# Barrel and IBC filling gantry

**Who and why**
- Blenders and fillers of water-based products and oils fill drums on the pallet. Today they move each drum to a scale.
- An integrator joins each machine to one plant's pipework and sets it to that plant's containers.

**What it does**
- Fills four 200 litre drums on one pallet, or one IBC, by weight. The pallet stays put.
- One operator brings the filling head to each opening. The machine fills and stops by itself.
- Volume: 25 a year.

**Containers**
- Pallet 1200 x 1200 x 150 mm. Drums about 590 mm across and 920 high, open or with a 2 inch bung. IBC 1160 mm high.
- Filling height can be reset on site by 75 mm up or down.

**Targets**
- Weighs 1500 kg; each fill is right within 0.5 kg.
- 150 l/min of low-foaming liquid at up to 6 bar.
- No dripping between drums.
- Everything overhead moves clear of the pallet for loading.
- Hand force at most 50 N; the grip bears a 100 N pull.
- Powered movements press with at most 150 N; finger gaps to ISO 13854.
- On emergency stop or loss of power or air, flow stops and nothing drops.

**Limits**
- Ceiling 2.6 m.
- Scale within 1.4 m square, at most 125 mm high, set on the floor without a pit.
- Machine at most 350 kg, unloaded.

**Site**
- Indoors, splashed; flash point over 60 °C, no explosive atmosphere.
- 230 V, air at 6 bar, concrete floor for M16 anchors.
- Plant hose with G1 1/4 male end; hose and liquid hang 5 kg on the machine.

**Maker**
- A machine builder with sheet-metal, welding and machining shops, and suppliers for castings, mouldings, extrusions, springs, coatings and electronics.

The designer's answer:

## Five openings from one post

I start with heights. A drum on its pallet and a 110 mm scale ends at 110 + 150 + 920 = 1180 mm; an IBC ends at 1270. The filling head must pass over both and then enter the drum.

A portal over the pallet would give two straight axes, but its legs stand where the lift truck comes in. I choose one column beside the scale, a boom that swings on it and a carriage along the boom. The lance then reaches from 368 to 1437 mm from the swing axis. The four drum centres lie between 557 and 1172 mm, and an IBC's middle at 803. The filling positions need only -13 to +56 degrees of swing, but I allow 90 each way. At -90 the boom and head stand 140 mm outside the scale's edge.

The column is anchored to the floor, not to the scale, so neither the moving boom nor the hose is weighed.

Motors on swing and travel would save the operator one pull per drum and add two drives to guard. I leave both to the hand. A hairpin handle on the carriage carries the buttons about 0.9 m beyond the lance, so nobody leans over the drums.

## Column, boom and hinges

The boom is a welded frame of 80 x 60 x 3 tube, 1520 x 530 mm. With rails it weighs about 54 kg; I allow 42 kg for carriage, head and full hose. Fully out, that is 54 x 9.81 x 0.825 + 42 x 9.81 x 1.41 = 1.02 kN m about the hinges. A 100 N pull at the handle adds 0.23. Over hinges 450 mm apart, each pin takes 2.8 kN.

Stiffness sizes the column. In 150 x 150 x 5 tube its bending lowers the lance by about 1.6 mm at full reach with that pull; a 100 x 100 x 5 tube would give over 5 mm.

Each hinge has a 25 mm pin in an angular contact spherical plain bearing, which aligns itself in the welded lugs. The boom must stay where it is left, so a disc spring of 2650 N presses a phenolic washer on each boom lug. Washers and bearings together drag about 38 N m. On a column 2 degrees out of plumb the boom pulls with 1020 x sin 2° = 36 N m, too close for an assumed friction, so the column must be shimmed to within 1 degree (18 N m). At the handle's end the drag costs 38 / 1.17 = 32.5 N with the carriage fully in, and less further out. Uphill on a column 2 degrees out of plumb, the weight adds (54 x 0.825 + 42 x 0.27) x 9.81 x sin 2° = 19 N m, which makes it 57 / 1.17 = 49 N.

Three rubber buffers on each side end the swing. At 30 degrees a second the boom carries about 18 J; three buffers of 210 N/mm take that in 8 mm with 4.8 kN. Their tabs stay within 130 mm of the axis, because the carriage plate's corner passes at 137.

The carriage runs on two supported 25 mm shafts, one on top of the boom and one on the lower chord's front, 531 mm apart in height. Even if all 42 kg hung at the lance, the push on the lower rail would be 412 x 0.255 / 0.531 = 198 N. The worst upper block sees about 620 N with the operator's 100 N, against 980 N rated. Welded tube isn't straight enough for rails, so a shim is chosen at each pair of screws. A sprung acetal pad drags with about 21 N, and a spring-applied clamp adds 600 N while the lance is down.

The carriage plate is 10 mm aluminium, bent back over the upper rail. It is 5052, which takes a 15 mm inside radius at that thickness. The flat head plate is 6061. Its long slots let the head go 135 mm up or 85 down.

## A short lance that closes itself

A lance that fills from the drum's bottom would splash less, but it needs about 900 mm of stroke. Its cylinder, 1005 mm long and starting at 1772 mm, would end at 2777, through the ceiling. As the liquids foam little, I use a short lance with 200 mm of stroke. Raised, its nose is at 1320 mm, 50 above an IBC; lowered, the tip is 47 mm inside a drum.

The slide weighs 108 N, or 158 with the hose. A 40 mm cylinder at 6 bar would pull 633 N, far too much near hands. I feed only its rod side, at 2.3 bar: 1056 mm² x 0.23 = 243 N. That leaves at most 135 N upward. Downward the slide sinks by its weight against 0.5 bar, so it presses with at most 105 N.

Fingers need 25 mm wherever the slide closes on the head. A slide plate 166 mm high would come within 2 mm of the shaft supports, so it is 110 high, with its ball bushes 52 mm apart, and stops 25 mm short of them at both ends. On a standard cylinder the bush on the rod would rise to 9 mm below the cylinder's collar; I order the rod 21 mm longer, which leaves 30.

A DN32 ball valve with a three-position, spring-closing actuator gives full flow, fine flow and shut. The actuator gives 35 N m at 6 bar; its spring's closing torque has to be confirmed on the chosen valve. Below the valve, the full lance would still drain, so a plug closes the tip. A 10 N spring holds it against about 7 N of plug and liquid, and the liquid itself pushes it open. At 150 l/min the rod guide's windows are the narrowest place: 2.5 l/s through 428 mm² is 5.8 m/s. Wetted metal is 316, with PTFE and FKM seals.

## A low scale

Four shear-beam cells of 1000 kg stand inside the deck's edge. If a truck sets 1500 kg down on one side, two cells carry about 780 kg each with the deck; 500 kg cells would be overloaded. A 0.5 mm shim lets a cell's nose land on its pad at about 1400 kg.

The deck is 6 mm plate on 60 mm high tubes, about 117 kg. The pallet's middle row puts 5 kN on the centre rib and bends it to 57 MPa. The edge tubes reach about 130 MPa at their drain holes without the plate's help, against a yield strength of 235. A load set down on one side nearly doubles this, to about 240. A bare plate as stiff would be at least 24 mm thick and weigh 294 kg, which takes the machine past 350.

## Making it

At 25 a year, nothing repays a mould or die. Frames are sawn tube and laser-cut plate, welded and powder-coated. Clamps and lugs are milled from blocks; pins and lance parts are turned. I buy bearings, rails, cylinder, valves, cells and controls.

## Lines, assembly and service

One 8 mm air tube and one control cable serve the whole carriage. They hang in a slack bow inside the column, cross on the swing axis, run inside the boom and roll in an energy chain. The way is longest with the boom straight, so swinging only slackens them. The solenoid valves ride on the carriage.

The column is anchored first. The boom, with its rails set, is hung and the lock nuts set its drag; then come carriage, head, lance and cabinet. The scale is levelled last, and its corners are trimmed through a hatch from above. The lance tip unscrews with a pin spanner.

## Check against the brief

- **Reach:** met for open drums and the IBC. Partly missed for closed drums: on the nearest one, a bung 220 mm off centre and facing the column lies at 337 mm, inside the 368 limit. That drum must be given a quarter turn, which brings its bung to √(557² + 220²) = 599 mm. The manual still has to show which way it must face. To end the miss, the scale has to stand 40 mm further from the column; then all bungs lie between 373 and 1430 mm.
- **Height reset:** met, +135 and -85 mm.
- **1500 kg:** met at the cells and, evenly loaded, in the deck. Loaded on one side, its edge tubes need a sum with the plate's help, or thicker walls; set-down shock is to be tested.
- **0.5 kg per fill:** to be tested, with the fine flow tuned on site. The PLC program that stops each fill isn't shown yet.
- **150 l/min, 6 bar, no drips:** to be tested; the valve is rated 40 bar.
- **Clear for loading:** met, by 140 mm at -90 degrees.
- **Hand force:** 32.5 N to swing, or uphill 41 N on a column 1 degree out of plumb and 49 N at 2 degrees, too near 50; 21 N plus wipers and chain to travel, and up to 14 more uphill; to be tested.
- **100 N pull:** met, 54 MPa in the handle against a yield strength of about 205.
- **Pressing force:** met at 2.3 bar, 135 N against 150; the regulator must be shown to stay below 2.44.
- **Finger gaps:** met around the slide: 25 mm between its plate and the shaft supports at both ends of the stroke, 29 at the ball bushes and 30 below the cylinder's collar. In a bung the lance leaves no such gap; there only the low force, 105 N, protects a finger. Guards for the tip, the swing buffers and the rail stops are still to be drawn.
- **Safe stop:** provided for by a spring-closed feed valve, a spring-applied clamp and a pilot check valve on the lift; to be tested.
- **Ceiling:** met, 2327 mm with the head at its highest.
- **Scale:** met, 1250 mm square and 110 high.
- **Mass:** 327 kg by estimate (scale 132, column 80, boom 54, carriage and slide 37, cabinet 24), against 350. With lines and swing brake it isn't shown; their weight has to be added.
- **Site connections:** met: 230 V, 6 bar air, G1 1/4 and M16 anchors, for flash points over 60 °C only. Resistance to splashes is to be tested.

Three weak spots stay open. The handle is high, with its lower tube at 1743 mm, because it is clamped to the carriage's back, above the lower rail and the air valves. It needs a lower grip, or the buyer's word that this height suits. During filling only friction holds the swing, about 26 N at the lance at full reach, so a knock on the handle can pull an empty drum off the pallet. That is a miss. The swing needs a spring-applied brake of 300 N m that grips while the lance is down; it costs an air valve and some weight. At full reach, 100 N at the handle's end and a leaning column ask for 100 x 2.32 + 36 = 268 N m, and I don't count on the washers for any of it. And the liquid falls most of a drum's height, so a foaming product doesn't suit this machine; each plant's liquids must be tried.

The model that follows doesn't have the swing brake yet. Next, I have to find room for it at the hinges and for its valve on the carriage, choose it and try it on an empty drum. Release waits for this.

design.py (build123d, millimetres) builds the pieces and their assembly, and ends with product, the parts list, where each made piece names the folder of its shop programs. Its other words: bodies: what moves as one, the first standing still; joins: how the copies of a body hold; joints: a tree, each at 0 in the pose drawn; holds_by: the pair that keeps a setting, or hand, or load; lifts_off: kept on by its weight, or free to be pulled out; stops: copies that meet at the end of a range; springs: their two ends; cables: drawn only; order: each copy with the way it comes from, and how far; show: about six seconds of the product at work; stands: false if it is held, hung or bolted down; mounted: what a wall, door or bench holds; carries: the load of its use; yearly: how many are made in a year; spec: the ratings, loads, sizes and flows of such a product; drives: what moves each axis; tools: tool points with their payload. Part 1 of 4:

FILE: design.py
"""Barrel and IBC weigh filler: column, swinging boom, carriage, lifting lance and floor scale."""
import math

from build123d import *

# It is rated for liquids that are not flammable (flash point over 60 C), and not for explosive atmospheres.

CLEAR = {3: 3.4, 4: 4.5, 5: 5.5, 6: 6.6, 8: 9, 12: 13}  # clearance holes by thread


def grid(xs, ys):
    return [(x, y) for x in xs for y in ys]


def both(size, about=0):
    return (about - size / 2, about + size / 2)


# Floor scale
DECK, DECK_T, DECK_TOP = 1250, 6, 110
DECK_UNDER = DECK_TOP - DECK_T
EDGE_W, EDGE_H, DECK_WALL, DECK_R = 30, 60, 4, 8
RIB_W, RIB_XS = 40, (-300, 0, 300)
RIB_L, RIB_Z = DECK - 2 * EDGE_W, DECK_UNDER - EDGE_H / 2
FOOT_D, FOOT_AT = 95, 570  # the cells lie 9 inside the edge tubes, clear of their pads' fillet welds
CELL_L, CELL_W, CELL_NOSE, CELL_ARM, CELL_PITCH = 130, 32, 15, 89, 25.4  # shear beam of 1000 kg
PAD_W, PAD_BACK, PAD_T = RIB_L - 2 * FOOT_AT, 30, 20
PAD_L = PAD_BACK + CELL_ARM + PAD_W / 2
# A cell's nose rises 0.35 at 1000 kg; the shim lets it land on the pad at 1400 kg, under its safe 1500 kg
CELL_SHIM_L, CELL_SHIM_T, CELL_HOLES = 52, 0.5, grid(both(CELL_PITCH), [0])
CELL_TOP = DECK_UNDER - PAD_T - CELL_SHIM_T
FOOT_HEX_Z, FOOT_HEX_H, FOOT_H, FOOT_NUT_H = 22, 9, 76, 18  # the tall lock nut stands 10 below the deck's edge, for a spanner
RIB_HOLE, RIB_HOLE_YS = 14, (-FOOT_AT, 0, FOOT_AT)
BOX_X, BOX_L, BOX_W, BOX_H, BOX_WALL, BOX_EARS = -150, 170, 130, 38, 3, 150  # summing box
BOX_ENTRY_XS, LID_HOLES = (-18, 24), grid(both(BOX_L - 14), both(BOX_W - 14))
SHELF_L, SHELF_W, SHELF_TOP = RIB_XS[1] - RIB_XS[0] - RIB_W, 170, 56
HATCH_L, HATCH_W, HATCH_R, HATCH_GAP = 200, 240, 8, 0.5
HATCH_HOLE_XS, HATCH_HOLE_YS = both(160), both(214)
LEDGE_W, LEDGE_HOLE_IN = 46, 11
BOARD_L, BOARD_W, BOARD_T, BOARD_UP = 124, 84, 1.6, 9
BOARD_HOLES = grid(both(BOARD_L - 12), both(BOARD_W - 12))

# Load
PALLET, PALLET_H, PALLET_BLOCK, PALLET_TOP, PALLET_SKID = 1200, 150, 120, 15, 12
DRUM_D, DRUM_H, DRUM_WALL, HOOP_R = 580, 920, 1.2, 8
DRUM_AT = {"Blue": (-310, -305), "Yellow": (310, -305), "Green": (310, 335), "Red": (-310, 335)}

# Column
COLUMN_X, BOOM_Y = -920, 70
COLUMN, COLUMN_WALL, COLUMN_R, COLUMN_TOP, CAP_T = 150, 5, 12, 2090, 6
BASE, BASE_T, ANCHORS, ANCHOR_D, DRAIN_D = 400, 15, 330, 18, 40  # four M16 floor anchors
COLUMN_L = COLUMN_TOP - CAP_T - BASE_T
GUSSET_L, GUSSET_H, GUSSET_T, GUSSET_TOE, GUSSET_PITCH = 80, 130, 8, 8, 106
HINGE_PLATE_W, HINGE_PLATE_H, HINGE_PLATE_T, HINGE_PLATE_Z = 100, 640, 10, 1730
# Each swing stop is an upright row of three slim buffers close to the column, so that the carriage swings past it from its innermost place
BUFFER_D, BUFFER_H, BUFFER_ARM, BUFFER_Z, BUFFER_PITCH, BUFFER_THREAD = 30, 30, 95, 1850, 40, 8
TAB_HOLES = grid([BUFFER_ARM - COLUMN / 2], (-BUFFER_PITCH, 0, BUFFER_PITCH))
TAB_L, TAB_H, TAB_T, TAB_R = BUFFER_ARM + (BUFFER_D - COLUMN) / 2, 2 * BUFFER_PITCH + BUFFER_D, 8, BUFFER_D / 2
AIR_UNIT_X, AIR_UNIT_Z, AIR_UNIT_HOLES = -12, 1100, [(-30, 36), (30, 36)]  # on the column's far face
LINE_D, LINE_PITCH, LINE_UP = 8, 20, 7  # air line and control cable in their twin clamps
TRUNK_Z, ENTRY_X, PASSAGE_D = 1970, 40, 40  # both lines enter the column's far face and leave through the middle of the hinge plate
COLUMN_CLAMPS = [(-55, TRUNK_Z), (-30, 850), (-30, 350)]

# Boom
BOOM_L, BOOM_H, BOOM_Z0, CHORD_H, CHORD_W, TUBE_WALL, TUBE_R = 1520, 530, 1480, 80, 60, 3, 6
LUG_D, COLUMN_LUG_T, COLUMN_LUG_L, BOOM_LUG_T, BOOM_LUG_L, LUG_GAP = 60, 35, 35, 40, 65, 3
HINGE_X = COLUMN_X + COLUMN / 2 + HINGE_PLATE_T + COLUMN_LUG_L
BOOM_X = HINGE_X + BOOM_LUG_L + BOOM_L / 2
LOWER_Z, UPPER_Z = CHORD_ZS = both(BOOM_H - CHORD_H, BOOM_Z0 + BOOM_H / 2)
BOOM_FRONT = BOOM_Y - CHORD_W / 2
GROMMET_D, EXIT_X = 30, -470  # the lines run inside the boom post and the upper chord
VENT_D, VENT_Z = 12, 1515  # in the tip post, plugged after coating

# Hinges
BEARING_BORE, BEARING_D, BEARING_T = 25, 47, 15  # angular contact spherical plain bearing GE25-SW; it aligns itself in the welded lugs
BEARING_RING, SPHERE_D, SPHERE_Z = 14, 42.5, 15.6
CUP_SEAT_D = BEARING_D - 0.02  # N7
SEAT_DEPTH, RELIEF_D, RELIEF_DEPTH, LUG_BORE = 20, 36, 22, 26
THRUST_D, SEAL_T = 37, 4
SHIM_D, SHIM_T = 35, 0.5  # chosen at assembly, so that both hinges bear
THRUST_T = LUG_GAP + SEAT_DEPTH - BEARING_T - SHIM_T
FRICTION_D, FRICTION_T, RING_BORE = 52, 3, 25.2
BRAKE_T, BRAKE_W, BRAKE_TOE, BRAKE_PLAY = 4, 90, 10, 0.1  # the pressure plate's toes bear on the hinge plate, so that it can't turn
# DIN 2093 B 50, 3.4 high when free: 2650 N, which drags 13 N m at each washer and 6 at each bearing, 38 N m in all
DISC_D, DISC_BORE, DISC_T, DISC_FITTED = 50, 25.4, 2, 2.9
PIN_D, PIN_HEAD_D, PIN_HEAD_H, PIN_FLATS = 24.98, 36, 12, 30
PIN_PLAIN, PIN_L, PIN_THREAD, PIN_PITCH, PIN_NECK_D, PIN_NECK_L = 84, 124, 24, 3, 19.6, 7

# Rails: supported shaft SBR25 and open blocks SBR25UU
STRIP_L, STRIP_W, STRIP_T = 1490, 55, 8
RAIL_SHIM_L, RAIL_SHIM_T = 40, 0.5  # chosen from 0.1 to 1 at each pair of screws, so that the rails lie straight on the welded boom
RAIL_UP = STRIP_T + RAIL_SHIM_T
RAIL_L, RAIL_X, RAIL_D, RAIL_H, RAIL_FLANGE = 1480, 40, 25, 33, 6
RAIL_XS, RAIL_YS = range(-700, 701, 200), both(35)
RAIL_HOLES = grid(RAIL_XS, RAIL_YS)
BLOCK_L, BLOCK_W, BLOCK_H, BLOCK_SEAT, BLOCK_PITCH = 65, 60, 47, 27, 250
BLOCK_HOLES = grid(both(40), both(40))
CARRIAGE_HOLES = [(x + u, v) for x in both(BLOCK_PITCH) for u, v in BLOCK_HOLES]
RAIL_CLAMP_L, RAIL_CLAMP_PORT = 70, (12, -37)  # between the lower blocks, on the same hole pattern
LOWER_HOLES = CARRIAGE_HOLES + BLOCK_HOLES
STOP_D, STOP_T, STOP_RUBBER_T, STOP_RUBBER_GAP = 40, 4, 8, 22
TRAY_L, TRAY_W, TRAY_H, TRAY_T, TRAY_NOTCH = 1340, 49, 45, 1.5, 44
TRAY_LIP, RIVET_D, RIVET_HEAD_T = 12, 7, 1  # the lip guides the energy chain; rivet nuts M5
TRAY_HOLE_XS, TRAY_HOLE_Z = range(-640, 641, 320), 30
TRAY_Z = UPPER_Z - CHORD_H / 2

# Carriage
HEAD_X, HEAD_W, HEAD_H, HEAD_Z0, PLATE_T, PLATE_R = -20, 340, 830, 1362, 10, 8
CARRIAGE_BACK = BOOM_FRONT - RAIL_UP - RAIL_H - BLOCK_SEAT
HEAD_FACE = CARRIAGE_BACK - 2 * PLATE_T
SLOT_PITCH, SLOT_W, SLOT_ZS = 290, 10, (1465, 2085)
CARRIAGE_Z0, HEAD_BOLT_ZS, HEAD_NUT_HOLE = 1470, (1600, 1690, 1915, 2000), 10.5  # self-clinching nuts M8 behind the plate
HEAD_BOLTS = grid(both(SLOT_PITCH), HEAD_BOLT_ZS)
FLANGE_UNDER = BOOM_Z0 + BOOM_H + RAIL_UP + RAIL_H + BLOCK_SEAT
FLANGE_TOP = FLANGE_UNDER + PLATE_T
FLANGE_L, FLANGE_R = 143, 15  # the carriage plate is bent back over the upper rail
FLANGE_RAIL = BOOM_Y - CARRIAGE_BACK + PLATE_T
CARRIAGE_CLAMP = (-120, 1790)  # keeps the lines inside the plate's edge where it passes the swing stop
DRAG_THREAD, DRAG_PITCH, DRAG_L, DRAG_HEAD_D, DRAG_HEAD_H = 16, 2, 36, 24, 10
DRAG_NECK_D, DRAG_NECK_L, DRAG_BORE, DRAG_DEPTH = 13, 5, 10.2, 30
DRAG_PAD_D, DRAG_PAD_L = 10, 14.5
DRAG_SPRING = {"wire": 1.6, "outer": 9.6, "active_coils": 7, "free_length": 26.5, "fitted_length": 20}  # 104 N
RAIL_TOP = FLANGE_UNDER - BLOCK_SEAT + RAIL_D / 2

# Energy chain, from the tray to the carriage's flange; with the carriage at the boom's tip 10 of its upper run are left
CHAIN_W, CHAIN_H, CHAIN_INSIDE, CHAIN_R, CHAIN_PITCH, CHAIN_LINKS, CHAIN_Y = 30, 20, (22, 15), 63, 25, 42, 12
CHAIN_FIXED_X, CHAIN_MOVING_X = -330, -135
CHAIN_END_L, CHAIN_END_T, CHAIN_END_HOLES = 28, 3, grid((-20, -7), [0])
LOOP_Z = FLANGE_UNDER - CHAIN_H / 2 - CHAIN_R
LOOP_X = (CHAIN_LINKS * CHAIN_PITCH - math.pi * CHAIN_R + CHAIN_FIXED_X + CHAIN_MOVING_X) / 2

# Handle and button station
HANDLE_D, HANDLE_WALL, HANDLE_R, HANDLE_X0, HANDLE_L, HANDLE_Z = 20, 4, 30, -30, 871, 1773
HANDLE_Y = CARRIAGE_BACK + HANDLE_D / 2
HANDLE_HOLE_D, HANDLE_HOLE_AT = 12.5, 838  # the station's lead leaves the tube here
HANDLE_CLAMP_XS, HANDLE_CLAMP_L, HANDLE_CLAMP_H, HANDLE_CLAMP_PITCH = (10, 155), 114, 36, 94
CLAMP_T, CLAMP_GAP = 15, 0.5
STATION_W, STATION_H, STATION_D, STATION_Z, BUTTON_PITCH = 56, 156, 36, 1692, 42
STATION_X = HANDLE_X0 + HANDLE_L + 44
STATION_HOLES = grid(both(36), (-35, 15))
STATION_WALL, STATION_ENTRY, SMALL_GLAND = 2.5, (0, -64), 12  # glands M12 x 1.5 seal and hold the lead at both ends
BRACKET_T, BRACKET_R, STATION_T, STATION_ARM, STATION_DROP = 3, 4, 4, 95, 90
STATION_TOP = HANDLE_Z - HANDLE_R - HANDLE_D / 2
ARM_GLAND = (0, STATION_X - HANDLE_X0 - HANDLE_HOLE_AT)

# Lift: cylinder to ISO 15552, shaft supports SK20, bushes SC20UU
STROKE, CYL_BORE, CYL_W, CYL_L, CYL_CAP, CYL_Z, CYL_OUT = 200, 40, 54, 305, 33, 1772, 36
CYL_HOLES, CYL_COLLAR, ROD_D, ROD_OUT, ROD_THREAD_L, PORT_D = grid(both(38), both(38)), 35, 16, 51, 24, 13.16  # rod 21 longer than standard, so that its bush stays 30 below the collar
CYL_FOOT_W, CYL_FOOT_TAB, CYL_FOOT_L, CYL_FOOT_H, CYL_FOOT_HOLES = 64, 38, 32, 64, grid(both(20), [22])
GUIDE_D, GUIDE_L, GUIDE_Z0, GUIDE_PITCH, GUIDE_OUT = 20, 400, 1364, 100, 31
SUPPORT_L, SUPPORT_BASE, SUPPORT_PITCH, SUPPORT_NECK, SUPPORT_PINCH = 20, 10, 42, 30, 45.5
SUPPORTS = grid(both(GUIDE_PITCH), both(GUIDE_L - SUPPORT_L, GUIDE_Z0 + GUIDE_L / 2))
SUPPORT_HOLES = [(u, z) for x, z in SUPPORTS for u in both(SUPPORT_PITCH, x)]
HEAD_FOOT_HOLES = [(x, z) for x, y in CYL_FOOT_HOLES for z in (CYL_Z - y, CYL_Z + CYL_L + y)]
SLIDE_W, SLIDE_H, SLIDE_Z = 160, 110, 1664
BUSH_SEAT, BUSH_Z = 21, GUIDE_Z0 + (GUIDE_L + STROKE) / 2  # the slide plate stops 25 short of the supports at both ends, a finger's gap to ISO 13854
BUSHES = grid(both(GUIDE_PITCH), both(52, BUSH_Z - SLIDE_Z))
SLIDE_OUT = GUIDE_OUT + BUSH_SEAT
SLIDE_HOLES = [(x + u, y + v) for x, y in BUSHES for u, v in BLOCK_HOLES]
FLOAT_D, FLOAT_L, FLOAT_FLANGE_D, FLOAT_FLANGE_T = 16.5, 15, 24, 2.8
ROD_LUG_W, ROD_LUG_L, ROD_LUG_T, ROD_LUG_BORE, ROD_LUG_PITCH, ROD_LUG_TAP = 38, 32, 12, 18, 27, 12
ROD_LUG_Z = CYL_Z - ROD_OUT - FLOAT_L
PASS_X, PASS_Z = -52, 1860  # tubes pass the head plate beside the cylinder
PASS_W, PASS_ZS = 36, (PASS_Z + HEAD_BOLT_ZS[-1] - SLOT_ZS[1], PASS_Z + HEAD_BOLT_ZS[0] - SLOT_ZS[0])  # their slot in the carriage plate

# Lance
LANCE_D, LANCE_WALL, LANCE_OUT, LANCE_Z0, FEED_Z, ELBOW_R = 42.4, 3.2, 74, 1333, 1853, 48
LANCE_Y = HEAD_FACE - SLIDE_OUT - PLATE_T - LANCE_OUT
SADDLE_W, SADDLE_ZS, SADDLE_PITCH, SADDLE_TAP = 88, (1632, 1696), 28, 14  # between the heads of the bush screws
CLAMP_CAP_H, CLAMP_CAP_R, CLAMP_PITCH = 29, 8, 60
TIP_L, TIP_THREAD, TIP_PITCH, TIP_THREAD_L, TIP_NECK_D, TIP_NECK_L = 30, 38, 1.5, 16, 36, 3  # screwed in with food-grade anti-seize paste
TIP_SEAL_D, TIP_SEAL_L = 38.4, 3.5  # O-ring 35.5 x 1.5 in the neck
TIP_END_D, TIP_LEAD, TIP_PIN_D, TIP_PIN_DEPTH, TIP_PIN_Z = 39.6, 2.5, 4, 3, 20  # lead-in, and two holes for a pin spanner
SOCKET_L, SOCKET_THREAD_L, BORE, SEAT_D, SEAT_L = 21, 18, 32, 39, 6
WEB_T, WEB_BORE, WINDOW_R, WINDOW_W, WINDOW_ARC = 10, 10, 11.75, 7.5, 64  # three-armed rod guide
LANCE_L = FEED_Z - ELBOW_R - LANCE_Z0 - TIP_L
PLUG_D, PLUG_RIM, PLUG_NOSE, PLUG_FLATS, PLUG_FLATS_H = 38, 4, 13, 17, 4  # the 45 degree nose finds a 2 inch bung from 14 aside
PLUG_NOSE_D = PLUG_D - 2 * (PLUG_NOSE - PLUG_RIM)
PLUG_FACE_D, PLUG_FACE, HUB_D, HUB_TOP, PLUG_TAP, PLUG_TRAVEL = 35.3, 2.3, 14, 4, 9, 20
# A flat ring, stretched 3% over the hub and squeezed 15% under the keeper; its edge shuts on the tip's cone and displaces no liquid
PLUG_SEAL_D, PLUG_SEAL_BORE, PLUG_SEAL_T = 34.2, 13.6, 2
KEEPER_D, KEEPER_TOP_D, KEEPER_RIM, KEEPER_H, KEEPER_BORE = 30, 12, 1, 10, 6.1
PLUG_H = HUB_TOP + KEEPER_H
# 10 N bears the plug and the full lance, 7 N; it opens at 0.09 bar and fully at 0.16, so the liquid leaves at 4 to 5 m/s
PLUG_SPRING = {"wire": 1.2, "outer": 15.6, "active_coils": 18, "free_length": 85, "fitted_length": 55}
STEM_D, STEM_THREAD, STEM_PITCH, STEM_THREAD_L, STEM_NECK_D, STEM_NECK_L = 9.9, 6, 1, 17, 4.6, 2.5
STEM_STOP_D, STEM_HEAD_D, STEM_HEAD_H, STEM_FLATS = 12, 18, 6, 16
STEM_L = TIP_L + TIP_THREAD_L + PLUG_TRAVEL - PLUG_H
STEM_STOP_L = PLUG_SPRING["fitted_length"] - PLUG_TRAVEL

# Feed valve: ports G1 1/4 to ISO 228, pads F05 to ISO 5211
VALVE_X, VALVE_L, VALVE_W, VALVE_PAD, BALL_D = -180, 106, 72, 48, 52
PIPE_THREAD, PIPE_PITCH, PIPE_THREAD_L, PIPE_IN, PORT_L = 41.91, 2.309, 34, 16, 19
BACK_NUT_FLATS, BACK_NUT_H = 50, 11  # locks the valve upright on the nipple
NIPPLE_L, NIPPLE_TAPER = HEAD_X - ELBOW_R - VALVE_X - VALVE_L / 2 + PIPE_IN, 12
F05 = [(25 * math.cos(math.radians(a)), 25 * math.sin(math.radians(a))) for a in (45, 135, 225, 315)]
YOKE_W, YOKE_H, YOKE_L, YOKE_WALL, YOKE_R, YOKE_BORE = 80, 50, 60, 4, 8, 24
COUPLING_D, STEM_SQUARE, DRIVE_SQUARE, SQUARE_L, PILOT_D, PILOT_L = 22, 11, 14, 14, 11.3, 20
COUPLING_L = YOKE_H - 1
ACTUATOR_L, ACTUATOR_W, ACTUATOR_H, ACTUATOR_CAP = 230, 72, 92, 8
ACTUATOR_TIES = grid(both(44), both(52, ACTUATOR_H / 2))
ACTUATOR_Z = FEED_Z + VALVE_PAD + YOKE_H
ACTUATOR_PORTS, ACTUATOR_SENSOR = [(-12, 46), (12, 46)], (-45, 46)

# Cabinet: across its door, upward, and from its back toward the door
CAB_W, CAB_H, CAB_D, CAB_T, CAB_X0, CAB_Y, CAB_Z = 450, 520, 300, 2, -1244, 405, 1500
DOOR_LAP, DOOR_LIP, DOOR_NOTCH, DOOR_GAP, FRAME_W = 4, 15, 5, 4, 18
GASKET_T, GASKET_W = 6, 14  # the shut door squeezes it by a third
SHELL_D = CAB_D - 2 * CAB_T - DOOR_GAP
DOOR_PIVOT, DOOR_HINGE_YS = (-CAB_W / 2 - 8, CAB_D - 22), both(320)
HMI_AT, HMI_W, HMI_H, HMI_CUT, SCREEN = (93, 107), 200, 146, (192, 138), (156, 94)
PANEL_CLIPS = grid(both(110), both(HMI_CUT[1] - 1))
SELECTORS, RESET_AT, LOCK_AT, DEVICE_HOLE = [(56, -5), (129, -5)], (165, -86), (188, 14), 22.3
CAB_BRACKET_W, CAB_BRACKET_L, CAB_BRACKET_T, CAB_BRACKET_R = 80, 115, 6, 8
CAB_BRACKET_YS, CAB_BRACKET_HOLES = both(420), (48, 98)
CAB_BOLTS = [(y, COLUMN_X - COLUMN / 2 - CAB_X0 - u) for y in CAB_BRACKET_YS for u in CAB_BRACKET_HOLES]
DOUBLER_L, DOUBLER_W, DOUBLER_T = 150, 70, 6  # leads the bolts' pull into roof and floor
DOUBLER_AT = COLUMN_X - COLUMN / 2 - CAB_X0 - sum(CAB_BRACKET_HOLES) / 2
PANEL_W, PANEL_H, PANEL_HOLES = 390, 400, grid(both(360), both(370))
BOSS_D, BOSS_H, CLINCH_D = 20, 15, 5.4  # tapped weld boss M6, clinch nut M4
PANEL_FACE = 2 * CAB_T + BOSS_H
DIN_L, DIN_W, DIN_H, DIN_YS, DIN_HOLE_XS = 370, 35, 7.5, (-90, 90), both(350)  # rail to EN 60715
MODULES = {"Breaker": (145, 36, 85, 70), "Power supply": (95, 40, 90, 100), "Safety relay": (50, 22.5, 100, 110),
           "PLC": (-30, 110, 100, 75), "Weight transmitter": (-120, 45, 100, 75)}  # place, width, height, depth
TERMINALS = (280, 48, 44)
ROOF_GLAND, FLOOR_GLANDS, GLAND_HOLE = (-170, 205), [(-180, 200), (-140, 200)], 16.3
INLET_AT, MAIN_SWITCH_AT, EARTH_AT, DOOR_EARTH_AT = (130, 110), (-20, 110), (60, -228), (-185, 150)

CUT = Mode.SUBTRACT
FRONT, BACK, DOWN = Rot(90, 0, 0), Rot(-90, 0, 0), Rot(180, 0, 0)
RIGHT, LEFT, SIDE = Rot(0, 90, 0), Rot(0, -90, 0), Plane.YZ.location
QUARTER, HALF = Rot(0, 0, 90), Rot(0, 0, 180)
ABOVE, BELOW, NEAR, FAR, ROOT, TIP = (0, 0, 1), (0, 0, -1), (0, -1, 0), (0, 1, 0), (-1, 0, 0), (1, 0, 0)


# ---------------------------------------------------------------- features that many pieces share

def boss(d, z0, z1, at=((0, 0),), on=Location(), mode=Mode.ADD):
    with Locations(*[on * Pos(x, y, (z0 + z1) / 2) for x, y in at]):
        Cylinder(d / 2, abs(z1 - z0), mode=mode)


def bore(d, z0, z1, at=((0, 0),), on=Location()):
    boss(d, z0, z1, at, on, CUT)


def block(w, h, z0, z1, at=((0, 0),), on=Location(), mode=Mode.ADD):
    with Locations(*[on * Pos(x, y, (z0 + z1) / 2) for x, y in at]):
        Box(w, h, abs(z1 - z0), mode=mode)


def blind_thread(d, pitch, depth, places):
    """Tapped holes that run along -z of each place, drilled three pitches deeper."""
    for place in places:
        bore(d, -depth, 0, on=place)
        bore(d - pitch, -depth - 3 * pitch, 0, on=place)


def rounded(w, h, r, plane=Plane.XY, at=(0, 0)):
    with BuildSketch(plane) as outline:
        with Locations(at):
            RectangleRounded(w, h, r)
    return outline.sketch


def slots(travel, width, at):
    with BuildSketch() as outline:
        with Locations(*at):
            SlotCenterToCenter(travel, width, rotation=90)
    return outline.sketch


def hexagon(across_flats, plane=Plane.XY):
    with BuildSketch(plane) as outline:
        RegularPolygon(across_flats / 2, 6, major_radius=False)
    return outline.sketch


def half_section(*points):
    """The outline of a turned piece, as (diameter, z)."""
    with BuildSketch(Plane.XZ) as outline:
        Polygon(*[(d / 2, z) for d, z in points], align=None)
    return outline.sketch


def symmetric(plane, *points):
    with BuildSketch(plane) as outline:
        Polygon(*points, *[(-x, y) for x, y in reversed(points)], align=None)
    return outline.sketch


def box_section(w, h, wall, r, plane):
    with BuildSketch(plane) as section:
        RectangleRounded(w, h, r)
        RectangleRounded(w - 2 * wall, h - 2 * wall, r - wall, mode=CUT)
    return section.sketch


def angle_section(flat, upright, t, r):
    """A bent angle with its heel on the x axis: one leg along y, the other along z."""
    with BuildSketch(Plane.YZ) as section:
        Polygon((0, 0), (flat, 0), (flat, t), (t, t), (t, upright), (0, upright), align=None)
        fillet(section.vertices().sort_by_distance((t, t, 0))[0], r)
        fillet(section.vertices().sort_by_distance((0, 0, 0))[0], r + t)
    return section.sketch


def channel_section(w, h, t, plane):
    with BuildSketch(plane) as section:
        Polygon((-w / 2, 0), (w / 2, 0), (w / 2, h), (w / 2 - t, h), (w / 2 - t, t), (t - w / 2, t), (t - w / 2, h), (-w / 2, h), align=None)
        fillet(section.vertices().group_by(Axis.Y)[1], t)
        fillet(section.vertices().group_by(Axis.Y)[0], 2 * t)
    return section.sketch


def mitres(length, depth, plane):
    """What is left between two 45 degree cuts; the long side is the plane's +y."""
    return symmetric(plane, (length / 2 - depth - 1, -depth / 2 - 1), (length / 2 + 1, depth / 2 + 1))


def lug_outline(reach):
    with BuildSketch() as outline:
        Circle(LUG_D / 2)
        Rectangle(reach, LUG_D, align=(Align.MIN, Align.CENTER))
    return outline.sketch


def rims(part, d):
    return part.edges().filter_by(GeomType.CIRCLE).filter_by(lambda e: abs(2 * e.radius - d) < 0.01).sort_by(Axis.Z)


def make_ring(outside, inside, height, edge=0):
    with BuildPart() as ring:
        boss(outside, 0, height)
        bore(inside, 0, height)
        if edge:
            chamfer(ring.edges().filter_by(GeomType.CIRCLE), edge)
    return ring.part


# ---------------------------------------------------------------- column

def make_base_plate():
    with BuildPart() as plate:
        extrude(rounded(BASE, BASE, 5), BASE_T)
        bore(ANCHOR_D, 0, BASE_T, grid(both(ANCHORS), both(ANCHORS)))
        bore(DRAIN_D, 0, BASE_T)  # vents the column
    return plate.part


COLUMN_AIR_HOLES = [(AIR_UNIT_X + x, AIR_UNIT_Z + z) for x, z in AIR_UNIT_HOLES]


def make_column():
    floor = Pos(0, 0, -BASE_T)
    with BuildPart() as column:
        extrude(box_section(COLUMN, COLUMN, COLUMN_WALL, COLUMN_R, Plane.XY), COLUMN_L)
        bore(5, -COLUMN / 2, 0, COLUMN_AIR_HOLES + COLUMN_CLAMPS, floor * FRONT)
        bore(GROMMET_D, -COLUMN / 2, 0, [(ENTRY_X, TRUNK_Z)], floor * FRONT)
        bore(PASSAGE_D, 0, COLUMN / 2, [(0, HINGE_PLATE_Z)], floor * SIDE)  # clears the lip of the hinge plate's grommet
    return column.part


def make_column_cap():
    with BuildPart() as cap:
        extrude(rounded(COLUMN, COLUMN, COLUMN_R), CAP_T)
    return cap.part


def make_gusset():
    with BuildPart() as gusset:
        with BuildSketch():
            Polygon((0, 0), (GUSSET_L, 0), (GUSSET_L, GUSSET_TOE), (GUSSET_TOE, GUSSET_H), (0, GUSSET_H), align=None)
        extrude(amount=GUSSET_T)
    return gusset.part


def make_hinge_plate():
    with BuildPart() as plate:
        extrude(rounded(HINGE_PLATE_W, HINGE_PLATE_H, 3), HINGE_PLATE_T)
        bore(GROMMET_D, 0, HINGE_PLATE_T)  # leads the lines onto the swing axis
    return plate.part


def make_stop_tab():
    with BuildPart() as tab:
        with BuildSketch() as outline:
            Rectangle(TAB_L, TAB_H, align=(Align.MIN, Align.CENTER))
            fillet(outline.vertices().group_by(Axis.X)[-1], TAB_R)
        extrude(amount=TAB_T)
        bore(BUFFER_THREAD, 0, TAB_T, TAB_HOLES)
    return tab.part


def make_column_lug():
    with BuildPart() as lug:
        extrude(lug_outline(COLUMN_LUG_L), COLUMN_LUG_T)
        bore(BEARING_BORE, 0, COLUMN_LUG_T)
        chamfer(rims(lug, BEARING_BORE)[-1], 1)
        bore(8, 0, LUG_D / 2, [(0, COLUMN_LUG_T / 2)], FRONT)  # set screw on the pin
    return lug.part


def make_cabinet_bracket():
    with BuildPart() as bracket:
        extrude(angle_section(CAB_BRACKET_L, CAB_BRACKET_L, CAB_BRACKET_T, CAB_BRACKET_R), CAB_BRACKET_W / 2, both=True)
        bore(CLEAR[8] + 2, 0, CAB_BRACKET_T, grid([0], CAB_BRACKET_HOLES))  # wide, as the brackets are welded on
    return bracket.part


# ---------------------------------------------------------------- hinges

def make_hinge_pin():
    neck = -PIN_PLAIN - PIN_NECK_L
    with BuildPart() as pin:
        revolve(half_section((0, -PIN_L), (PIN_THREAD - 4, -PIN_L), (PIN_THREAD, 2 - PIN_L), (PIN_THREAD, neck), (PIN_NECK_D, neck),
                             (PIN_NECK_D, -PIN_PLAIN), (PIN_THREAD, -PIN_PLAIN), (PIN_D, 1 - PIN_PLAIN), (PIN_D, 0), (PIN_HEAD_D, 0),
                             (PIN_HEAD_D, PIN_HEAD_H - 1), (PIN_HEAD_D - 2, PIN_HEAD_H), (0, PIN_HEAD_H)), Axis.Z)
        block(PIN_HEAD_D, 10, 0, PIN_HEAD_H, grid([0], both(PIN_FLATS + 10)), mode=CUT)  # spanner flats
    return pin.part


def make_thrust_ring():
    return make_ring(THRUST_D, RING_BORE, THRUST_T, 0.5)


def make_friction_washer():
    return make_ring(FRICTION_D, RING_BORE, FRICTION_T)


def make_pressure_plate():
    toe, side = BRAKE_PLAY - COLUMN_LUG_L, BRAKE_W / 2
    with BuildPart() as plate:
        extrude(symmetric(Plane.XY, (side - BRAKE_TOE - 2, toe + 2), (side - BRAKE_TOE, toe), (side, toe), (side, toe + BRAKE_TOE), (FRICTION_D / 2, 0)), BRAKE_T)
        boss(FRICTION_D, 0, BRAKE_T)
        bore(RING_BORE, 0, BRAKE_T)
    return plate.part


def make_boom_lug():
    with BuildPart() as lug:
        extrude(lug_outline(BOOM_LUG_L), BOOM_LUG_T)
        bore(LUG_BORE, 0, BOOM_LUG_T)
        bore(RELIEF_D, 0, RELIEF_DEPTH)
        bore(CUP_SEAT_D, 0, SEAT_DEPTH)
        chamfer(rims(lug, CUP_SEAT_D)[0], 0.5)
    return lug.part


def make_bearing_outer_ring():
    with BuildPart() as ring:
        boss(BEARING_D, 0, BEARING_RING)
        chamfer(rims(ring, BEARING_D)[0], 0.6)
        with Locations((0, 0, SPHERE_Z)):
            Sphere(SPHERE_D / 2 + 0.02, mode=CUT)
    return ring.part


def make_bearing_inner_ring():
    with BuildPart() as ring:
        boss(BEARING_D, BEARING_T - BEARING_RING, BEARING_T)
        with Locations((0, 0, SPHERE_Z)):
            Sphere(SPHERE_D / 2, mode=Mode.INTERSECT)
        bore(BEARING_BORE, 0, BEARING_T)
    return ring.part


def make_disc_spring():
    with BuildPart() as disc:
        revolve(half_section((DISC_D - 2, 0), (DISC_D, 0), (DISC_D, DISC_T), (DISC_BORE + 2, DISC_FITTED), (DISC_BORE, DISC_FITTED),
                             (DISC_BORE, DISC_FITTED - DISC_T)), Axis.Z)
    return disc.part


def make_swing_buffer():
    with BuildPart() as buffer:
        boss(BUFFER_D, 0, BUFFER_H)
        fillet(rims(buffer, BUFFER_D)[-1], 3)
        boss(BUFFER_THREAD, -TAB_T, 0)
    return buffer.part


# ---------------------------------------------------------------- boom

def make_boom_tube(length):
    with BuildPart() as tube:
        extrude(box_section(CHORD_W, CHORD_H, TUBE_WALL, TUBE_R, Plane.YZ), length / 2 + 1, both=True)
        extrude(mitres(length, CHORD_H, Plane.XZ), CHORD_W, both=True, mode=Mode.INTERSECT)
    return tube.part


def make_boom_post():
    with BuildPart() as post:
        add(make_boom_tube(BOOM_H))
        bore(GROMMET_D, 0, CHORD_H)  # the lines enter the wall that faces the swing axis
    return post.part


CHORD_RAIL_HOLES = [(x + RAIL_X - BOOM_X, y) for x, y in RAIL_HOLES]  # room for the tap under the strips, and vents
CHORD_TRAY_HOLES = grid(TRAY_HOLE_XS, [TRAY_HOLE_Z - CHORD_H / 2])
*LOWER_CHORD_HOLES, PAST_MITRE = CHORD_RAIL_HOLES
POST_RAIL_HOLE = ((BOOM_H - CHORD_H) / 2 - PAST_MITRE[1], PAST_MITRE[0] - (BOOM_L - CHORD_H) / 2)
POST_VENT = (BOOM_Z0 + BOOM_H / 2 - VENT_Z, 0)


def make_tip_post():
    with BuildPart() as post:
        add(make_boom_tube(BOOM_H))
        bore(CLEAR[6], 0, CHORD_W, [POST_RAIL_HOLE], FRONT)
        bore(VENT_D, 0, CHORD_H, [POST_VENT])
    return post.part


def make_vent_plug():
    with BuildPart() as plug:
        revolve(half_section((0, -6), (VENT_D - 1, -6), (VENT_D + 1, -TUBE_WALL), (VENT_D, -TUBE_WALL), (VENT_D, 0), (VENT_D + 4, 0),
                             (VENT_D + 3, 1.2), (0, 1.6)), Axis.Z)
    return plug.part


def make_upper_chord():
    with BuildPart() as chord:
        add(make_boom_tube(BOOM_L))
        bore(CLEAR[6], 0, CHORD_H, CHORD_RAIL_HOLES)
        bore(RIVET_D, 0, CHORD_W, CHORD_TRAY_HOLES, FRONT)
        bore(GROMMET_D, 0, CHORD_W, [(EXIT_X - BOOM_X, 0)], FRONT)
    return chord.part


def make_lower_chord():
    with BuildPart() as chord:
        add(make_boom_tube(BOOM_L))
        bore(CLEAR[6], 0, CHORD_W, LOWER_CHORD_HOLES, BACK)
    return chord.part


def make_rail_strip():
    with BuildPart() as strip:
        block(STRIP_L, STRIP_W, 0, STRIP_T)
        bore(6, 0, STRIP_T, RAIL_HOLES)
    return strip.part


def make_rail_shim():
    with BuildPart() as shim:
        extrude(rounded(RAIL_SHIM_L, STRIP_W, 2), RAIL_SHIM_T)
        bore(8, 0, RAIL_SHIM_T, grid([0], RAIL_YS))
    return shim.part


def make_rail_support():
    with BuildPart() as support:
        extrude(symmetric(Plane.YZ, (STRIP_W / 2, 0), (STRIP_W / 2, RAIL_FLANGE), (10.5, RAIL_FLANGE), (10.5, 12), (4, 22)), RAIL_L / 2, both=True)
        bore(RAIL_D, *both(RAIL_L), [(0, RAIL_H)], SIDE)
        bore(CLEAR[6], 0, RAIL_FLANGE, RAIL_HOLES)
    return support.part


def make_rail_shaft():
    with BuildPart() as shaft:
        boss(RAIL_D, *both(RAIL_L))
        chamfer(rims(shaft, RAIL_D), 1)
        for end in both(RAIL_L):
            bore(8, *both(32, end))
    return shaft.part


def make_rail_block():
    with BuildPart() as body:  # its seat is z = 0, the shaft runs along x below it
        extrude(symmetric(Plane.YZ, (BLOCK_W / 2 - 6, -BLOCK_H), (BLOCK_W / 2, 8 - BLOCK_H), (BLOCK_W / 2, 0)), BLOCK_L / 2, both=True)
        bore(RAIL_D + 0.04, *both(BLOCK_L), [(0, -BLOCK_SEAT)], SIDE)
        extrude(symmetric(Plane.YZ, (12.5, -BLOCK_H), (5.5, -BLOCK_SEAT - 9)), BLOCK_L, both=True, mode=CUT)
        bore(6, -12, 0, BLOCK_HOLES)
    return body.part


AT_CLAMP_PORT = Pos(RAIL_CLAMP_PORT[0], BLOCK_W / 2, RAIL_CLAMP_PORT[1]) * BACK


def make_rail_clamp():
    with BuildPart() as body:
        block(RAIL_CLAMP_L, BLOCK_W, -BLOCK_H, 0)
        boss(40, 0, BLOCK_W / 2 + 24, [(0, -BLOCK_H / 2)], FRONT)  # spring pot
        bore(RAIL_D + 0.04, *both(RAIL_CLAMP_L), [(0, -BLOCK_SEAT)], SIDE)
        extrude(symmetric(Plane.YZ, (12.5, -BLOCK_H), (5.5, -BLOCK_SEAT - 9)), RAIL_CLAMP_L, both=True, mode=CUT)
        bore(6, -12, 0, BLOCK_HOLES)
        bore(SMALL_PORT_D, -8, 0, on=AT_CLAMP_PORT)
    return body.part


def make_rail_stop():
    with BuildPart() as stop:
        with BuildSketch():
            Circle(STOP_D / 2)
            Polygon((-STRIP_W / 2, 0.5 - RAIL_H), (STRIP_W / 2, 0.5 - RAIL_H), (STOP_D / 2, 0), (-STOP_D / 2, 0), align=None)
        extrude(amount=STOP_T)
        bore(CLEAR[8], 0, STOP_T)
    return stop.part


def make_rail_buffer():
    with BuildPart() as buffer:
        with BuildSketch():
            Circle(STOP_D / 2)
            Circle(RAIL_D / 2, mode=CUT)
            Rectangle(STOP_RUBBER_GAP, STOP_D, align=(Align.CENTER, Align.MAX), mode=CUT)  # straddles the rail's support
        extrude(amount=STOP_RUBBER_T)
    return buffer.part


def make_hose_tray():
    with BuildPart() as tray:
        extrude(channel_section(TRAY_W, TRAY_H, TRAY_T, Plane.YZ.shift_origin((0, TRAY_W / 2, 0))), TRAY_L / 2, both=True)
        block(TRAY_L, TRAY_W, TRAY_LIP, TRAY_H, [(0, TRAY_W)], mode=CUT)
        fillet(tray.edges().filter_by(Axis.Y).filter_by_position(Axis.Z, TRAY_LIP - 1, TRAY_H + 1), 5)
        bore(CLEAR[5], -TRAY_T, 0, grid(TRAY_HOLE_XS, [TRAY_HOLE_Z]), FRONT)
        extrude(rounded(TRAY_NOTCH, TRAY_NOTCH + 8, 8, Plane.XZ, (BOOM_X - EXIT_X, TRAY_H)), -TRAY_T, mode=CUT)  # clears the grommet
        bore(CLEAR[5], 0, TRAY_T, CHAIN_END_HOLES, Pos(BOOM_X - CHAIN_FIXED_X, BOOM_FRONT - RIVET_HEAD_T - CHAIN_Y) * HALF)
    return tray.part


def make_energy_chain():
    with BuildPart() as chain:
        with BuildLine(Plane.XZ) as path:
            Line((CHAIN_MOVING_X - LOOP_X, CHAIN_R), (0, CHAIN_R))
            CenterArc((0, 0), CHAIN_R, 90, -180)
        with BuildSketch(Plane.YZ.offset(CHAIN_MOVING_X - LOOP_X)):
            with Locations((0, CHAIN_R)):
                Rectangle(CHAIN_W, CHAIN_H)
                Rectangle(*CHAIN_INSIDE, mode=CUT)
        way = path.wire()
        sweep(path=way)
        pivots = [k * CHAIN_PITCH / way.length for k in range(1, round(way.length / CHAIN_PITCH))]
        with Locations(*[Plane(way @ u, way % u, FAR).location for u in pivots]):
            Box(CHAIN_PITCH / 2, CHAIN_H + 2, CHAIN_INSIDE[0], mode=CUT)  # open between the crossbars
            with Locations(*grid([0], both(CHAIN_H))):
                Box(3, CHAIN_H / 2, CHAIN_W, mode=CUT)  # gaps between the side plates
            with Locations(*[(0, 0, z) for z in both(CHAIN_W)]):
                Cylinder(3, 2, mode=CUT)
    return chain.part


def make_chain_end():
    with BuildPart() as end:  # its base is z = 0, and the chain leaves along +x
        block(CHAIN_END_L, CHAIN_W, 0, CHAIN_H, [(-CHAIN_END_L / 2, 0)])
        block(CHAIN_END_L, CHAIN_INSIDE[0], CHAIN_END_T, CHAIN_H, [(-CHAIN_END_L / 2, 0)], mode=CUT)
        block(3, 2, 0, CHAIN_END_T, grid([3 - CHAIN_END_L], both(CHAIN_INSIDE[0] - 4)), mode=CUT)  # for the cable ties
        bore(CLEAR[5], 0, CHAIN_END_T, CHAIN_END_HOLES)
    return end.part


# ---------------------------------------------------------------- carriage

MANIFOLD_AT, MANIFOLD_PITCH, VALVE_PITCH = (-55, 1625), 112, 22
DISTRIBUTOR_AT, DISTRIBUTOR_PITCH = (85, 1620), 112
HANDLE_HOLES = grid(HANDLE_CLAMP_XS, both(HANDLE_CLAMP_PITCH, HANDLE_Z))
UNIT_HOLES = grid(both(MANIFOLD_PITCH, MANIFOLD_AT[0]), MANIFOLD_AT[1:]) + grid(DISTRIBUTOR_AT[:1], both(DISTRIBUTOR_PITCH, DISTRIBUTOR_AT[1]))
SINK_D, SINK_BELOW = 13.84, 0.2  # ISO 10642 M6, just under the face
CARRIAGE_FACE, OVER_RAIL = Pos(0, FLANGE_TOP) * DOWN, FRONT * Pos(0, FLANGE_RAIL)
OVER_CHAIN = OVER_RAIL * Pos(CHAIN_MOVING_X - HEAD_X, CHAIN_Y - BOOM_Y)


def make_carriage_plate():
    with BuildPart() as plate:  # its face is z = 0 and runs down along y; the flange runs back along z
        extrude(angle_section(FLANGE_TOP - CARRIAGE_Z0, FLANGE_L, PLATE_T, FLANGE_R), HEAD_W / 2, both=True)
        fillet(plate.edges().filter_by(Axis.Z).group_by(Axis.Y)[-1], PLATE_R)
        extrude(slots(PASS_ZS[1] - PASS_ZS[0], PASS_W, [(PASS_X, FLANGE_TOP - sum(PASS_ZS) / 2)]), PLATE_T, mode=CUT)
        with Locations(*[CARRIAGE_FACE * Pos(x, LOWER_Z + y) for x, y in LOWER_HOLES]):
            CounterSinkHole(CLEAR[6] / 2, SINK_D / 2, PLATE_T, counter_sink_angle=90)
        bore(HEAD_NUT_HOLE, -PLATE_T, 0, HEAD_BOLTS, CARRIAGE_FACE)
        bore(6, -PLATE_T, 0, HANDLE_HOLES + UNIT_HOLES, CARRIAGE_FACE)
        bore(5, -PLATE_T, 0, [CARRIAGE_CLAMP], CARRIAGE_FACE)
        bore(CLEAR[6], -PLATE_T, 0, CARRIAGE_HOLES, OVER_RAIL)
        bore(DRAG_THREAD, -PLATE_T, 0, on=OVER_RAIL)
        bore(5, -PLATE_T, 0, CHAIN_END_HOLES, OVER_CHAIN)
    return plate.part


def make_head_plate():
    floor = Pos(0, -HEAD_Z0)
    with BuildPart() as plate:
        extrude(rounded(HEAD_W, HEAD_H, PLATE_R, at=(0, HEAD_H / 2)), PLATE_T)
        extrude(slots(SLOT_ZS[1] - SLOT_ZS[0], SLOT_W, grid(both(SLOT_PITCH), [sum(SLOT_ZS) / 2 - HEAD_Z0])), PLATE_T, mode=CUT)  # set the head's height
        bore(6, 0, PLATE_T, SUPPORT_HOLES + HEAD_FOOT_HOLES, floor)
        bore(GROMMET_D, 0, PLATE_T, [(PASS_X, PASS_Z)], floor)
    return plate.part


def make_drag_screw():
    neck, top = DRAG_L - DRAG_NECK_L, DRAG_L + DRAG_HEAD_H
    with BuildPart() as screw:
        revolve(half_section((0, 0), (DRAG_NECK_D, 0), (DRAG_THREAD, 1.5), (DRAG_THREAD, neck), (DRAG_NECK_D, neck), (DRAG_NECK_D, DRAG_L),
                             (DRAG_HEAD_D, DRAG_L), (DRAG_HEAD_D, top), (0, top)), Axis.Z)
        bore(DRAG_BORE, 0, DRAG_DEPTH)
    return screw.part


def make_drag_pad():
    with BuildPart() as pad:
        boss(DRAG_PAD_D, 0, DRAG_PAD_L)
        chamfer(rims(pad, DRAG_PAD_D), 0.3)
    return pad.part


def make_coil(spring):
    return make_ring(spring["outer"], spring["outer"] - 2 * spring["wire"], spring["fitted_length"])


def make_drag_spring():
    return make_coil(DRAG_SPRING)


def make_handle():
    with BuildPart() as handle:
        with BuildLine(Plane.XZ) as path:
            Line((0, -HANDLE_R), (HANDLE_L, -HANDLE_R))
            CenterArc((HANDLE_L, 0), HANDLE_R, -90, 180)
            Line((HANDLE_L, HANDLE_R), (0, HANDLE_R))
        with BuildSketch(Plane.YZ):
            with Locations((0, -HANDLE_R)):
                Circle(HANDLE_D / 2)
                Circle(HANDLE_D / 2 - HANDLE_WALL, mode=CUT)
        sweep(path=path.line)
        bore(HANDLE_HOLE_D, -HANDLE_R - HANDLE_D, -HANDLE_R, [(HANDLE_HOLE_AT, 0)])
    return handle.part


def make_tube_plug(hole=0):
    with BuildPart() as plug:
        boss(HANDLE_D - 0.5, 0, 2)
        boss(HANDLE_D - 2 * HANDLE_WALL + 0.04, -10, 0)
        if hole:
            bore(hole, -10, 2)
    return plug.part


def make_handle_clamp():
    with BuildPart() as clamp:  # y = 0 is the carriage plate; the gap lets the screws squeeze the tubes
        with BuildSketch():
            with Locations((0, CLAMP_GAP)):
                Rectangle(HANDLE_CLAMP_L, HANDLE_CLAMP_H - CLAMP_GAP, align=(Align.CENTER, Align.MIN))
            with Locations((-HANDLE_R, 0), (HANDLE_R, 0)):
                SlotOverall(2 * HANDLE_D, HANDLE_D, rotation=90, mode=CUT)
        extrude(amount=CLAMP_T)
        bore(CLEAR[6], -HANDLE_CLAMP_H, 0, grid(both(HANDLE_CLAMP_PITCH), [CLAMP_T / 2]), FRONT)
    return clamp.part


def make_station_bracket():
    with BuildPart() as bracket:
        extrude(angle_section(STATION_DROP, STATION_ARM, STATION_T, BRACKET_R), STATION_W / 2, both=True)
        fillet(bracket.edges().filter_by(Axis.Z).group_by(Axis.Y)[-1] + bracket.edges().filter_by(Axis.Y).group_by(Axis.Z)[-1], 8)
        bore(CLEAR[4], 0, STATION_T, [(x, STATION_TOP - STATION_Z - y) for x, y in STATION_HOLES])
        bore(SMALL_GLAND, -STATION_T, 0, [ARM_GLAND], FRONT)
    return bracket.part

def make_station_box():
    with BuildPart() as box:
        extrude(rounded(STATION_W, STATION_H, 5), STATION_D - 8)
        extrude(rounded(STATION_W - 2 * STATION_WALL, STATION_H - 2 * STATION_WALL, 2.5, Plane.XY.offset(STATION_WALL)), STATION_D, mode=CUT)
        boss(10, 0, 12, STATION_HOLES)
        bore(4, 0, 10, STATION_HOLES)
        bore(SMALL_GLAND + 0.2, 0, STATION_WALL, [STATION_ENTRY])
    return box.part


def make_station_lid():
    with BuildPart() as lid:
        extrude(rounded(STATION_W, STATION_H, 5), -8)
        fillet(lid.edges().group_by(Axis.Z)[-1], 2)
        extrude(rounded(STATION_W - 2 * STATION_WALL, STATION_H - 2 * STATION_WALL, 2.5, Plane.XY.offset(-3)), -8, mode=CUT)
        bore(22, -3, 0, grid([0], (-BUTTON_PITCH, 0, BUTTON_PITCH)))
        bore(7, -1.5, 0, grid(both(STATION_W - 14), both(STATION_H - 14)))  # captive lid screws
        boss(5.5, -1.5, -0.3, grid(both(STATION_W - 14), both(STATION_H - 14)))
    return lid.part


def make_panel_device(collar, depth, face=0):
    """A button, lamp or connector for the 22 mm hole of IEC 60947-5-1; the panel's front is z = 0."""
    with BuildPart() as device:
        boss(29, 0, collar)
        chamfer(rims(device, 29)[-1], 1)
        boss(22, -depth, collar + face)
    return device.part


def make_station_button(collar, face=0):
    with BuildPart() as button:
        add(make_panel_device(collar, 10, face))
        block(42, 32, -23, -10)  # contact blocks
    return button.part


def make_stop_head():
    with BuildPart() as head:
        revolve(half_section((0, 0), (22, 0), (22, 6), (40, 10), (40, 19), (30, 23), (0, 24)), Axis.Z)
    return head.part


VALVE_XS = [(k - 1.5) * VALVE_PITCH for k in range(4)]
MANIFOLD_W, SMALL_PORT_D = 4 * VALVE_PITCH + 8, 9.73  # G1/8
MANIFOLD_OUTLETS, MANIFOLD_INLET = [Pos(x, -35, 21) * FRONT for x in VALVE_XS], Pos(-MANIFOLD_W / 2, -20, 18) * LEFT
SENSOR_SOCKETS = [Pos(x, -49, 40) * FRONT for x in (-13, 0, 13)]
STATION_SOCKET, VALVE_SOCKET, TRUNK_SOCKET = (Pos(-22, y, z) * LEFT for y, z in ((-37, HANDLE_D / 2), (-18, 20), (36, 20)))
SOCKETS = [*[(8, at) for at in SENSOR_SOCKETS], (12, STATION_SOCKET), (12, VALVE_SOCKET), (16, TRUNK_SOCKET)]
EARTH_TAB = Pos(22, -30, 40) * RIGHT
PLUGS = {8: (10, 30, 3), 12: (14.5, 40, 5), 16: (18.5, 55, LINE_D)}  # by thread: diameter, length, cable


def make_valve_manifold():
    with BuildPart() as manifold:
        block(MANIFOLD_PITCH + 14, 40, 0, 3)
        block(MANIFOLD_W, 70, 0, 30)
        boss(14, *both(MANIFOLD_W + 28), [(22, 18)], SIDE)  # sealed caps on the lift's regulator and back-pressure valve
        bore(PORT_D, -9, 0, on=MANIFOLD_INLET)
        for port in MANIFOLD_OUTLETS:
            bore(SMALL_PORT_D, -8, 0, on=port)
        bore(CLEAR[6], 0, 3, grid(both(MANIFOLD_PITCH), [0]))
    return manifold.part


def make_solenoid_valve():
    with BuildPart() as valve:
        block(VALVE_PITCH - 2, 46, 0, 26, [(0, -12)])
        block(VALVE_PITCH - 4, 26, 2, 22, [(0, 24)])
    return valve.part


def make_distributor():
    with BuildPart() as box:
        block(24, DISTRIBUTOR_PITCH + 14, 0, 3)
        extrude(rounded(44, 98, 4), 48)
        block(6.3, 0.8, 0, 8, on=EARTH_TAB)
        bore(CLEAR[6], 0, 3, grid([0], both(DISTRIBUTOR_PITCH)))
        for d, socket in SOCKETS:
            bore(d, -7, 0, on=socket)
    return box.part


def make_cable_plug(size):
    d, length, cable = PLUGS[size]
    with BuildPart() as plug:
        revolve(half_section((0, -6), (size, -6), (size, 0), (d, 0), (d, length - 8), (cable + 3, length), (0, length)), Axis.Z)
    return plug.part


def make_push_in(port, port_l, spanner, high, tube):
    with BuildPart() as fitting:
        boss(port, -port_l, 0)
        extrude(hexagon(spanner), 5)
        boss(tube + 5.8, 0, high - 2.5)
        boss(tube + 4, 0, high)
        bore(0.75 * tube, -port_l, high)
        bore(tube, 2, high)
    return fitting.part


# ---------------------------------------------------------------- lift

def make_cylinder_foot():
    with BuildPart() as foot:
        extrude(angle_section(CYL_FOOT_L, CYL_FOOT_H, BRACKET_T, BRACKET_R), CYL_FOOT_W / 2, both=True)
        block(CYL_FOOT_W, 2 * CYL_FOOT_L, 0, BRACKET_T + BRACKET_R, grid(both(CYL_FOOT_TAB + CYL_FOOT_W), [0]), mode=CUT)  # stands between the supports
        extrude(slots(3, CLEAR[6], CYL_FOOT_HOLES), BRACKET_T, mode=CUT)  # take up the cylinder's length tolerance
        bore(CLEAR[6], -BRACKET_T, 0, CYL_HOLES, FRONT * Pos(0, CYL_OUT))  # ISO 15552, bore 40
        bore(CYL_COLLAR + 0.5, -BRACKET_T, 0, [(0, CYL_OUT)], FRONT)
    return foot.part


def make_cylinder_barrel():
    with BuildPart() as barrel:
        with BuildSketch():
            RectangleRounded(CYL_W - 1, CYL_W - 1, 7)
            Circle(CYL_BORE / 2, mode=CUT)
            with Locations(*grid(both(16), both(CYL_W - 6))):  # sensor slots
                Rectangle(5, 5, mode=CUT)
        extrude(amount=CYL_L - 2 * CYL_CAP)
    return barrel.part


def make_cylinder_cap(collar, rod=0):
    with BuildPart() as cap:  # its mounting face is z = 0, its port faces +y
        extrude(rounded(CYL_W, CYL_W, 5), -CYL_CAP)
        boss(CYL_COLLAR, 0, collar)
        bore(6, -16, 0, CYL_HOLES)
        bore(PORT_D, CYL_W / 2 - 10, CYL_W / 2, [(0, CYL_CAP / 2)], BACK)
        bore(4, 12, CYL_W / 2, [(0, CYL_CAP / 2)], BACK)
        bore(4, -CYL_CAP, -CYL_CAP / 2, [(0, 14.5)])
        if rod:
            bore(rod + 0.2, -CYL_CAP, collar)
    return cap.part


def make_cylinder_rod():
    back = CYL_CAP - CYL_L
    with BuildPart() as rod:
        boss(CYL_BORE - 0.2, back, -CYL_CAP - STROKE)
        boss(ROD_D, back, ROD_OUT)
        block(6, ROD_D, ROD_OUT - 7, ROD_OUT, grid(both(19), [0]), mode=CUT)
        boss(12, ROD_OUT, ROD_OUT + ROD_THREAD_L)
        chamfer(rims(rod, 12)[-1], 0.8)
    return rod.part


def make_air_elbow():
    with BuildPart() as elbow:  # the tube goes in from +x
        boss(PORT_D, -7, 0)
        extrude(hexagon(16), 5.5)
        boss(13, 5.5, 21)
        boss(12, 0, 21, [(0, 14.5)], SIDE)
        bore(4, -7, 14.5)
        bore(6, 0, 21, [(0, 14.5)], SIDE)
    return elbow.part


def make_breather():
    with BuildPart() as breather:
        boss(PORT_D, -7, 0)
        extrude(hexagon(16), 4)
        boss(13, 4, 9)  # sintered bronze
        fillet(rims(breather, 13)[-1], 2)
        bore(8, -7, 6)
    return breather.part


def make_reed_switch():
    with BuildPart() as switch:
        block(5, 9, -14, 14, [(0, 4.5)])
    return switch.part


def make_guide_shaft():
    with BuildPart() as shaft:
        boss(GUIDE_D, 0, GUIDE_L)
        chamfer(rims(shaft, GUIDE_D), 1)
    return shaft.part


def make_shaft_support():
    neck = SUPPORT_NECK / 2
    with BuildPart() as support:
        extrude(symmetric(Plane.XZ, (30, 0), (30, SUPPORT_BASE), (neck, SUPPORT_BASE), (neck, 50.5)), SUPPORT_L / 2, both=True)
        bore(GUIDE_D, *both(SUPPORT_L), [(0, GUIDE_OUT)], FRONT)
        block(1.5, SUPPORT_L, GUIDE_OUT, 51, mode=CUT)
        bore(CLEAR[6], 0, SUPPORT_BASE, grid(both(SUPPORT_PITCH), [0]))
        bore(CLEAR[5], 0, neck, [(0, SUPPORT_PINCH)], SIDE)
        bore(5, -neck, 0, [(0, SUPPORT_PINCH)], SIDE)
    return support.part


def make_ball_bush():
    with BuildPart() as bush:  # its seat is z = 0, the shaft runs along y
        extrude(symmetric(Plane.XZ, (27, 0), (27, 35), (14.5, 35), (11, 41)), 25, both=True)
        bore(GUIDE_D + 0.04, -25, 25, [(0, BUSH_SEAT)], FRONT)
        for end in both(50):
            bore(32, *both(8, end), [(0, BUSH_SEAT)], FRONT)
        bore(5.2, 0, 41, BLOCK_HOLES)
        bore(6, 0, 12, BLOCK_HOLES)
    return bush.part


SLIDE_SADDLE_HOLES = grid(both(SADDLE_PITCH), [z - SLIDE_Z for z in SADDLE_ZS])
SLIDE_LUG_HOLES = grid(both(ROD_LUG_PITCH), [ROD_LUG_Z + ROD_LUG_T / 2 - SLIDE_Z])


def make_slide_plate():
    with BuildPart() as plate:
        extrude(rounded(SLIDE_W, SLIDE_H, 3), PLATE_T)
        bore(CLEAR[6], 0, PLATE_T, SLIDE_HOLES + SLIDE_SADDLE_HOLES)
        bore(CLEAR[5], 0, PLATE_T, SLIDE_LUG_HOLES)
    return plate.part


def make_rod_lug():
    with BuildPart() as lug:  # y = 0 is the slide plate
        extrude(rounded(ROD_LUG_W, ROD_LUG_L, 2, at=(0, ROD_LUG_L / 2)), ROD_LUG_T)
        bore(ROD_LUG_BORE, 0, ROD_LUG_T, [(0, SLIDE_OUT - CYL_OUT)])
        blind_thread(5, 0.8, ROD_LUG_TAP, [Pos(x, 0, ROD_LUG_T / 2) * FRONT for x in both(ROD_LUG_PITCH)])
    return lug.part


def make_floating_bush():
    with BuildPart() as bush:  # longer than the lug is thick, so the rod takes no side load
        boss(FLOAT_D, 0, FLOAT_L)
        chamfer(rims(bush, FLOAT_D)[-1], 0.5)
        boss(FLOAT_FLANGE_D, 0, FLOAT_FLANGE_T)
        bore(12, 0, FLOAT_L)
    return bush.part
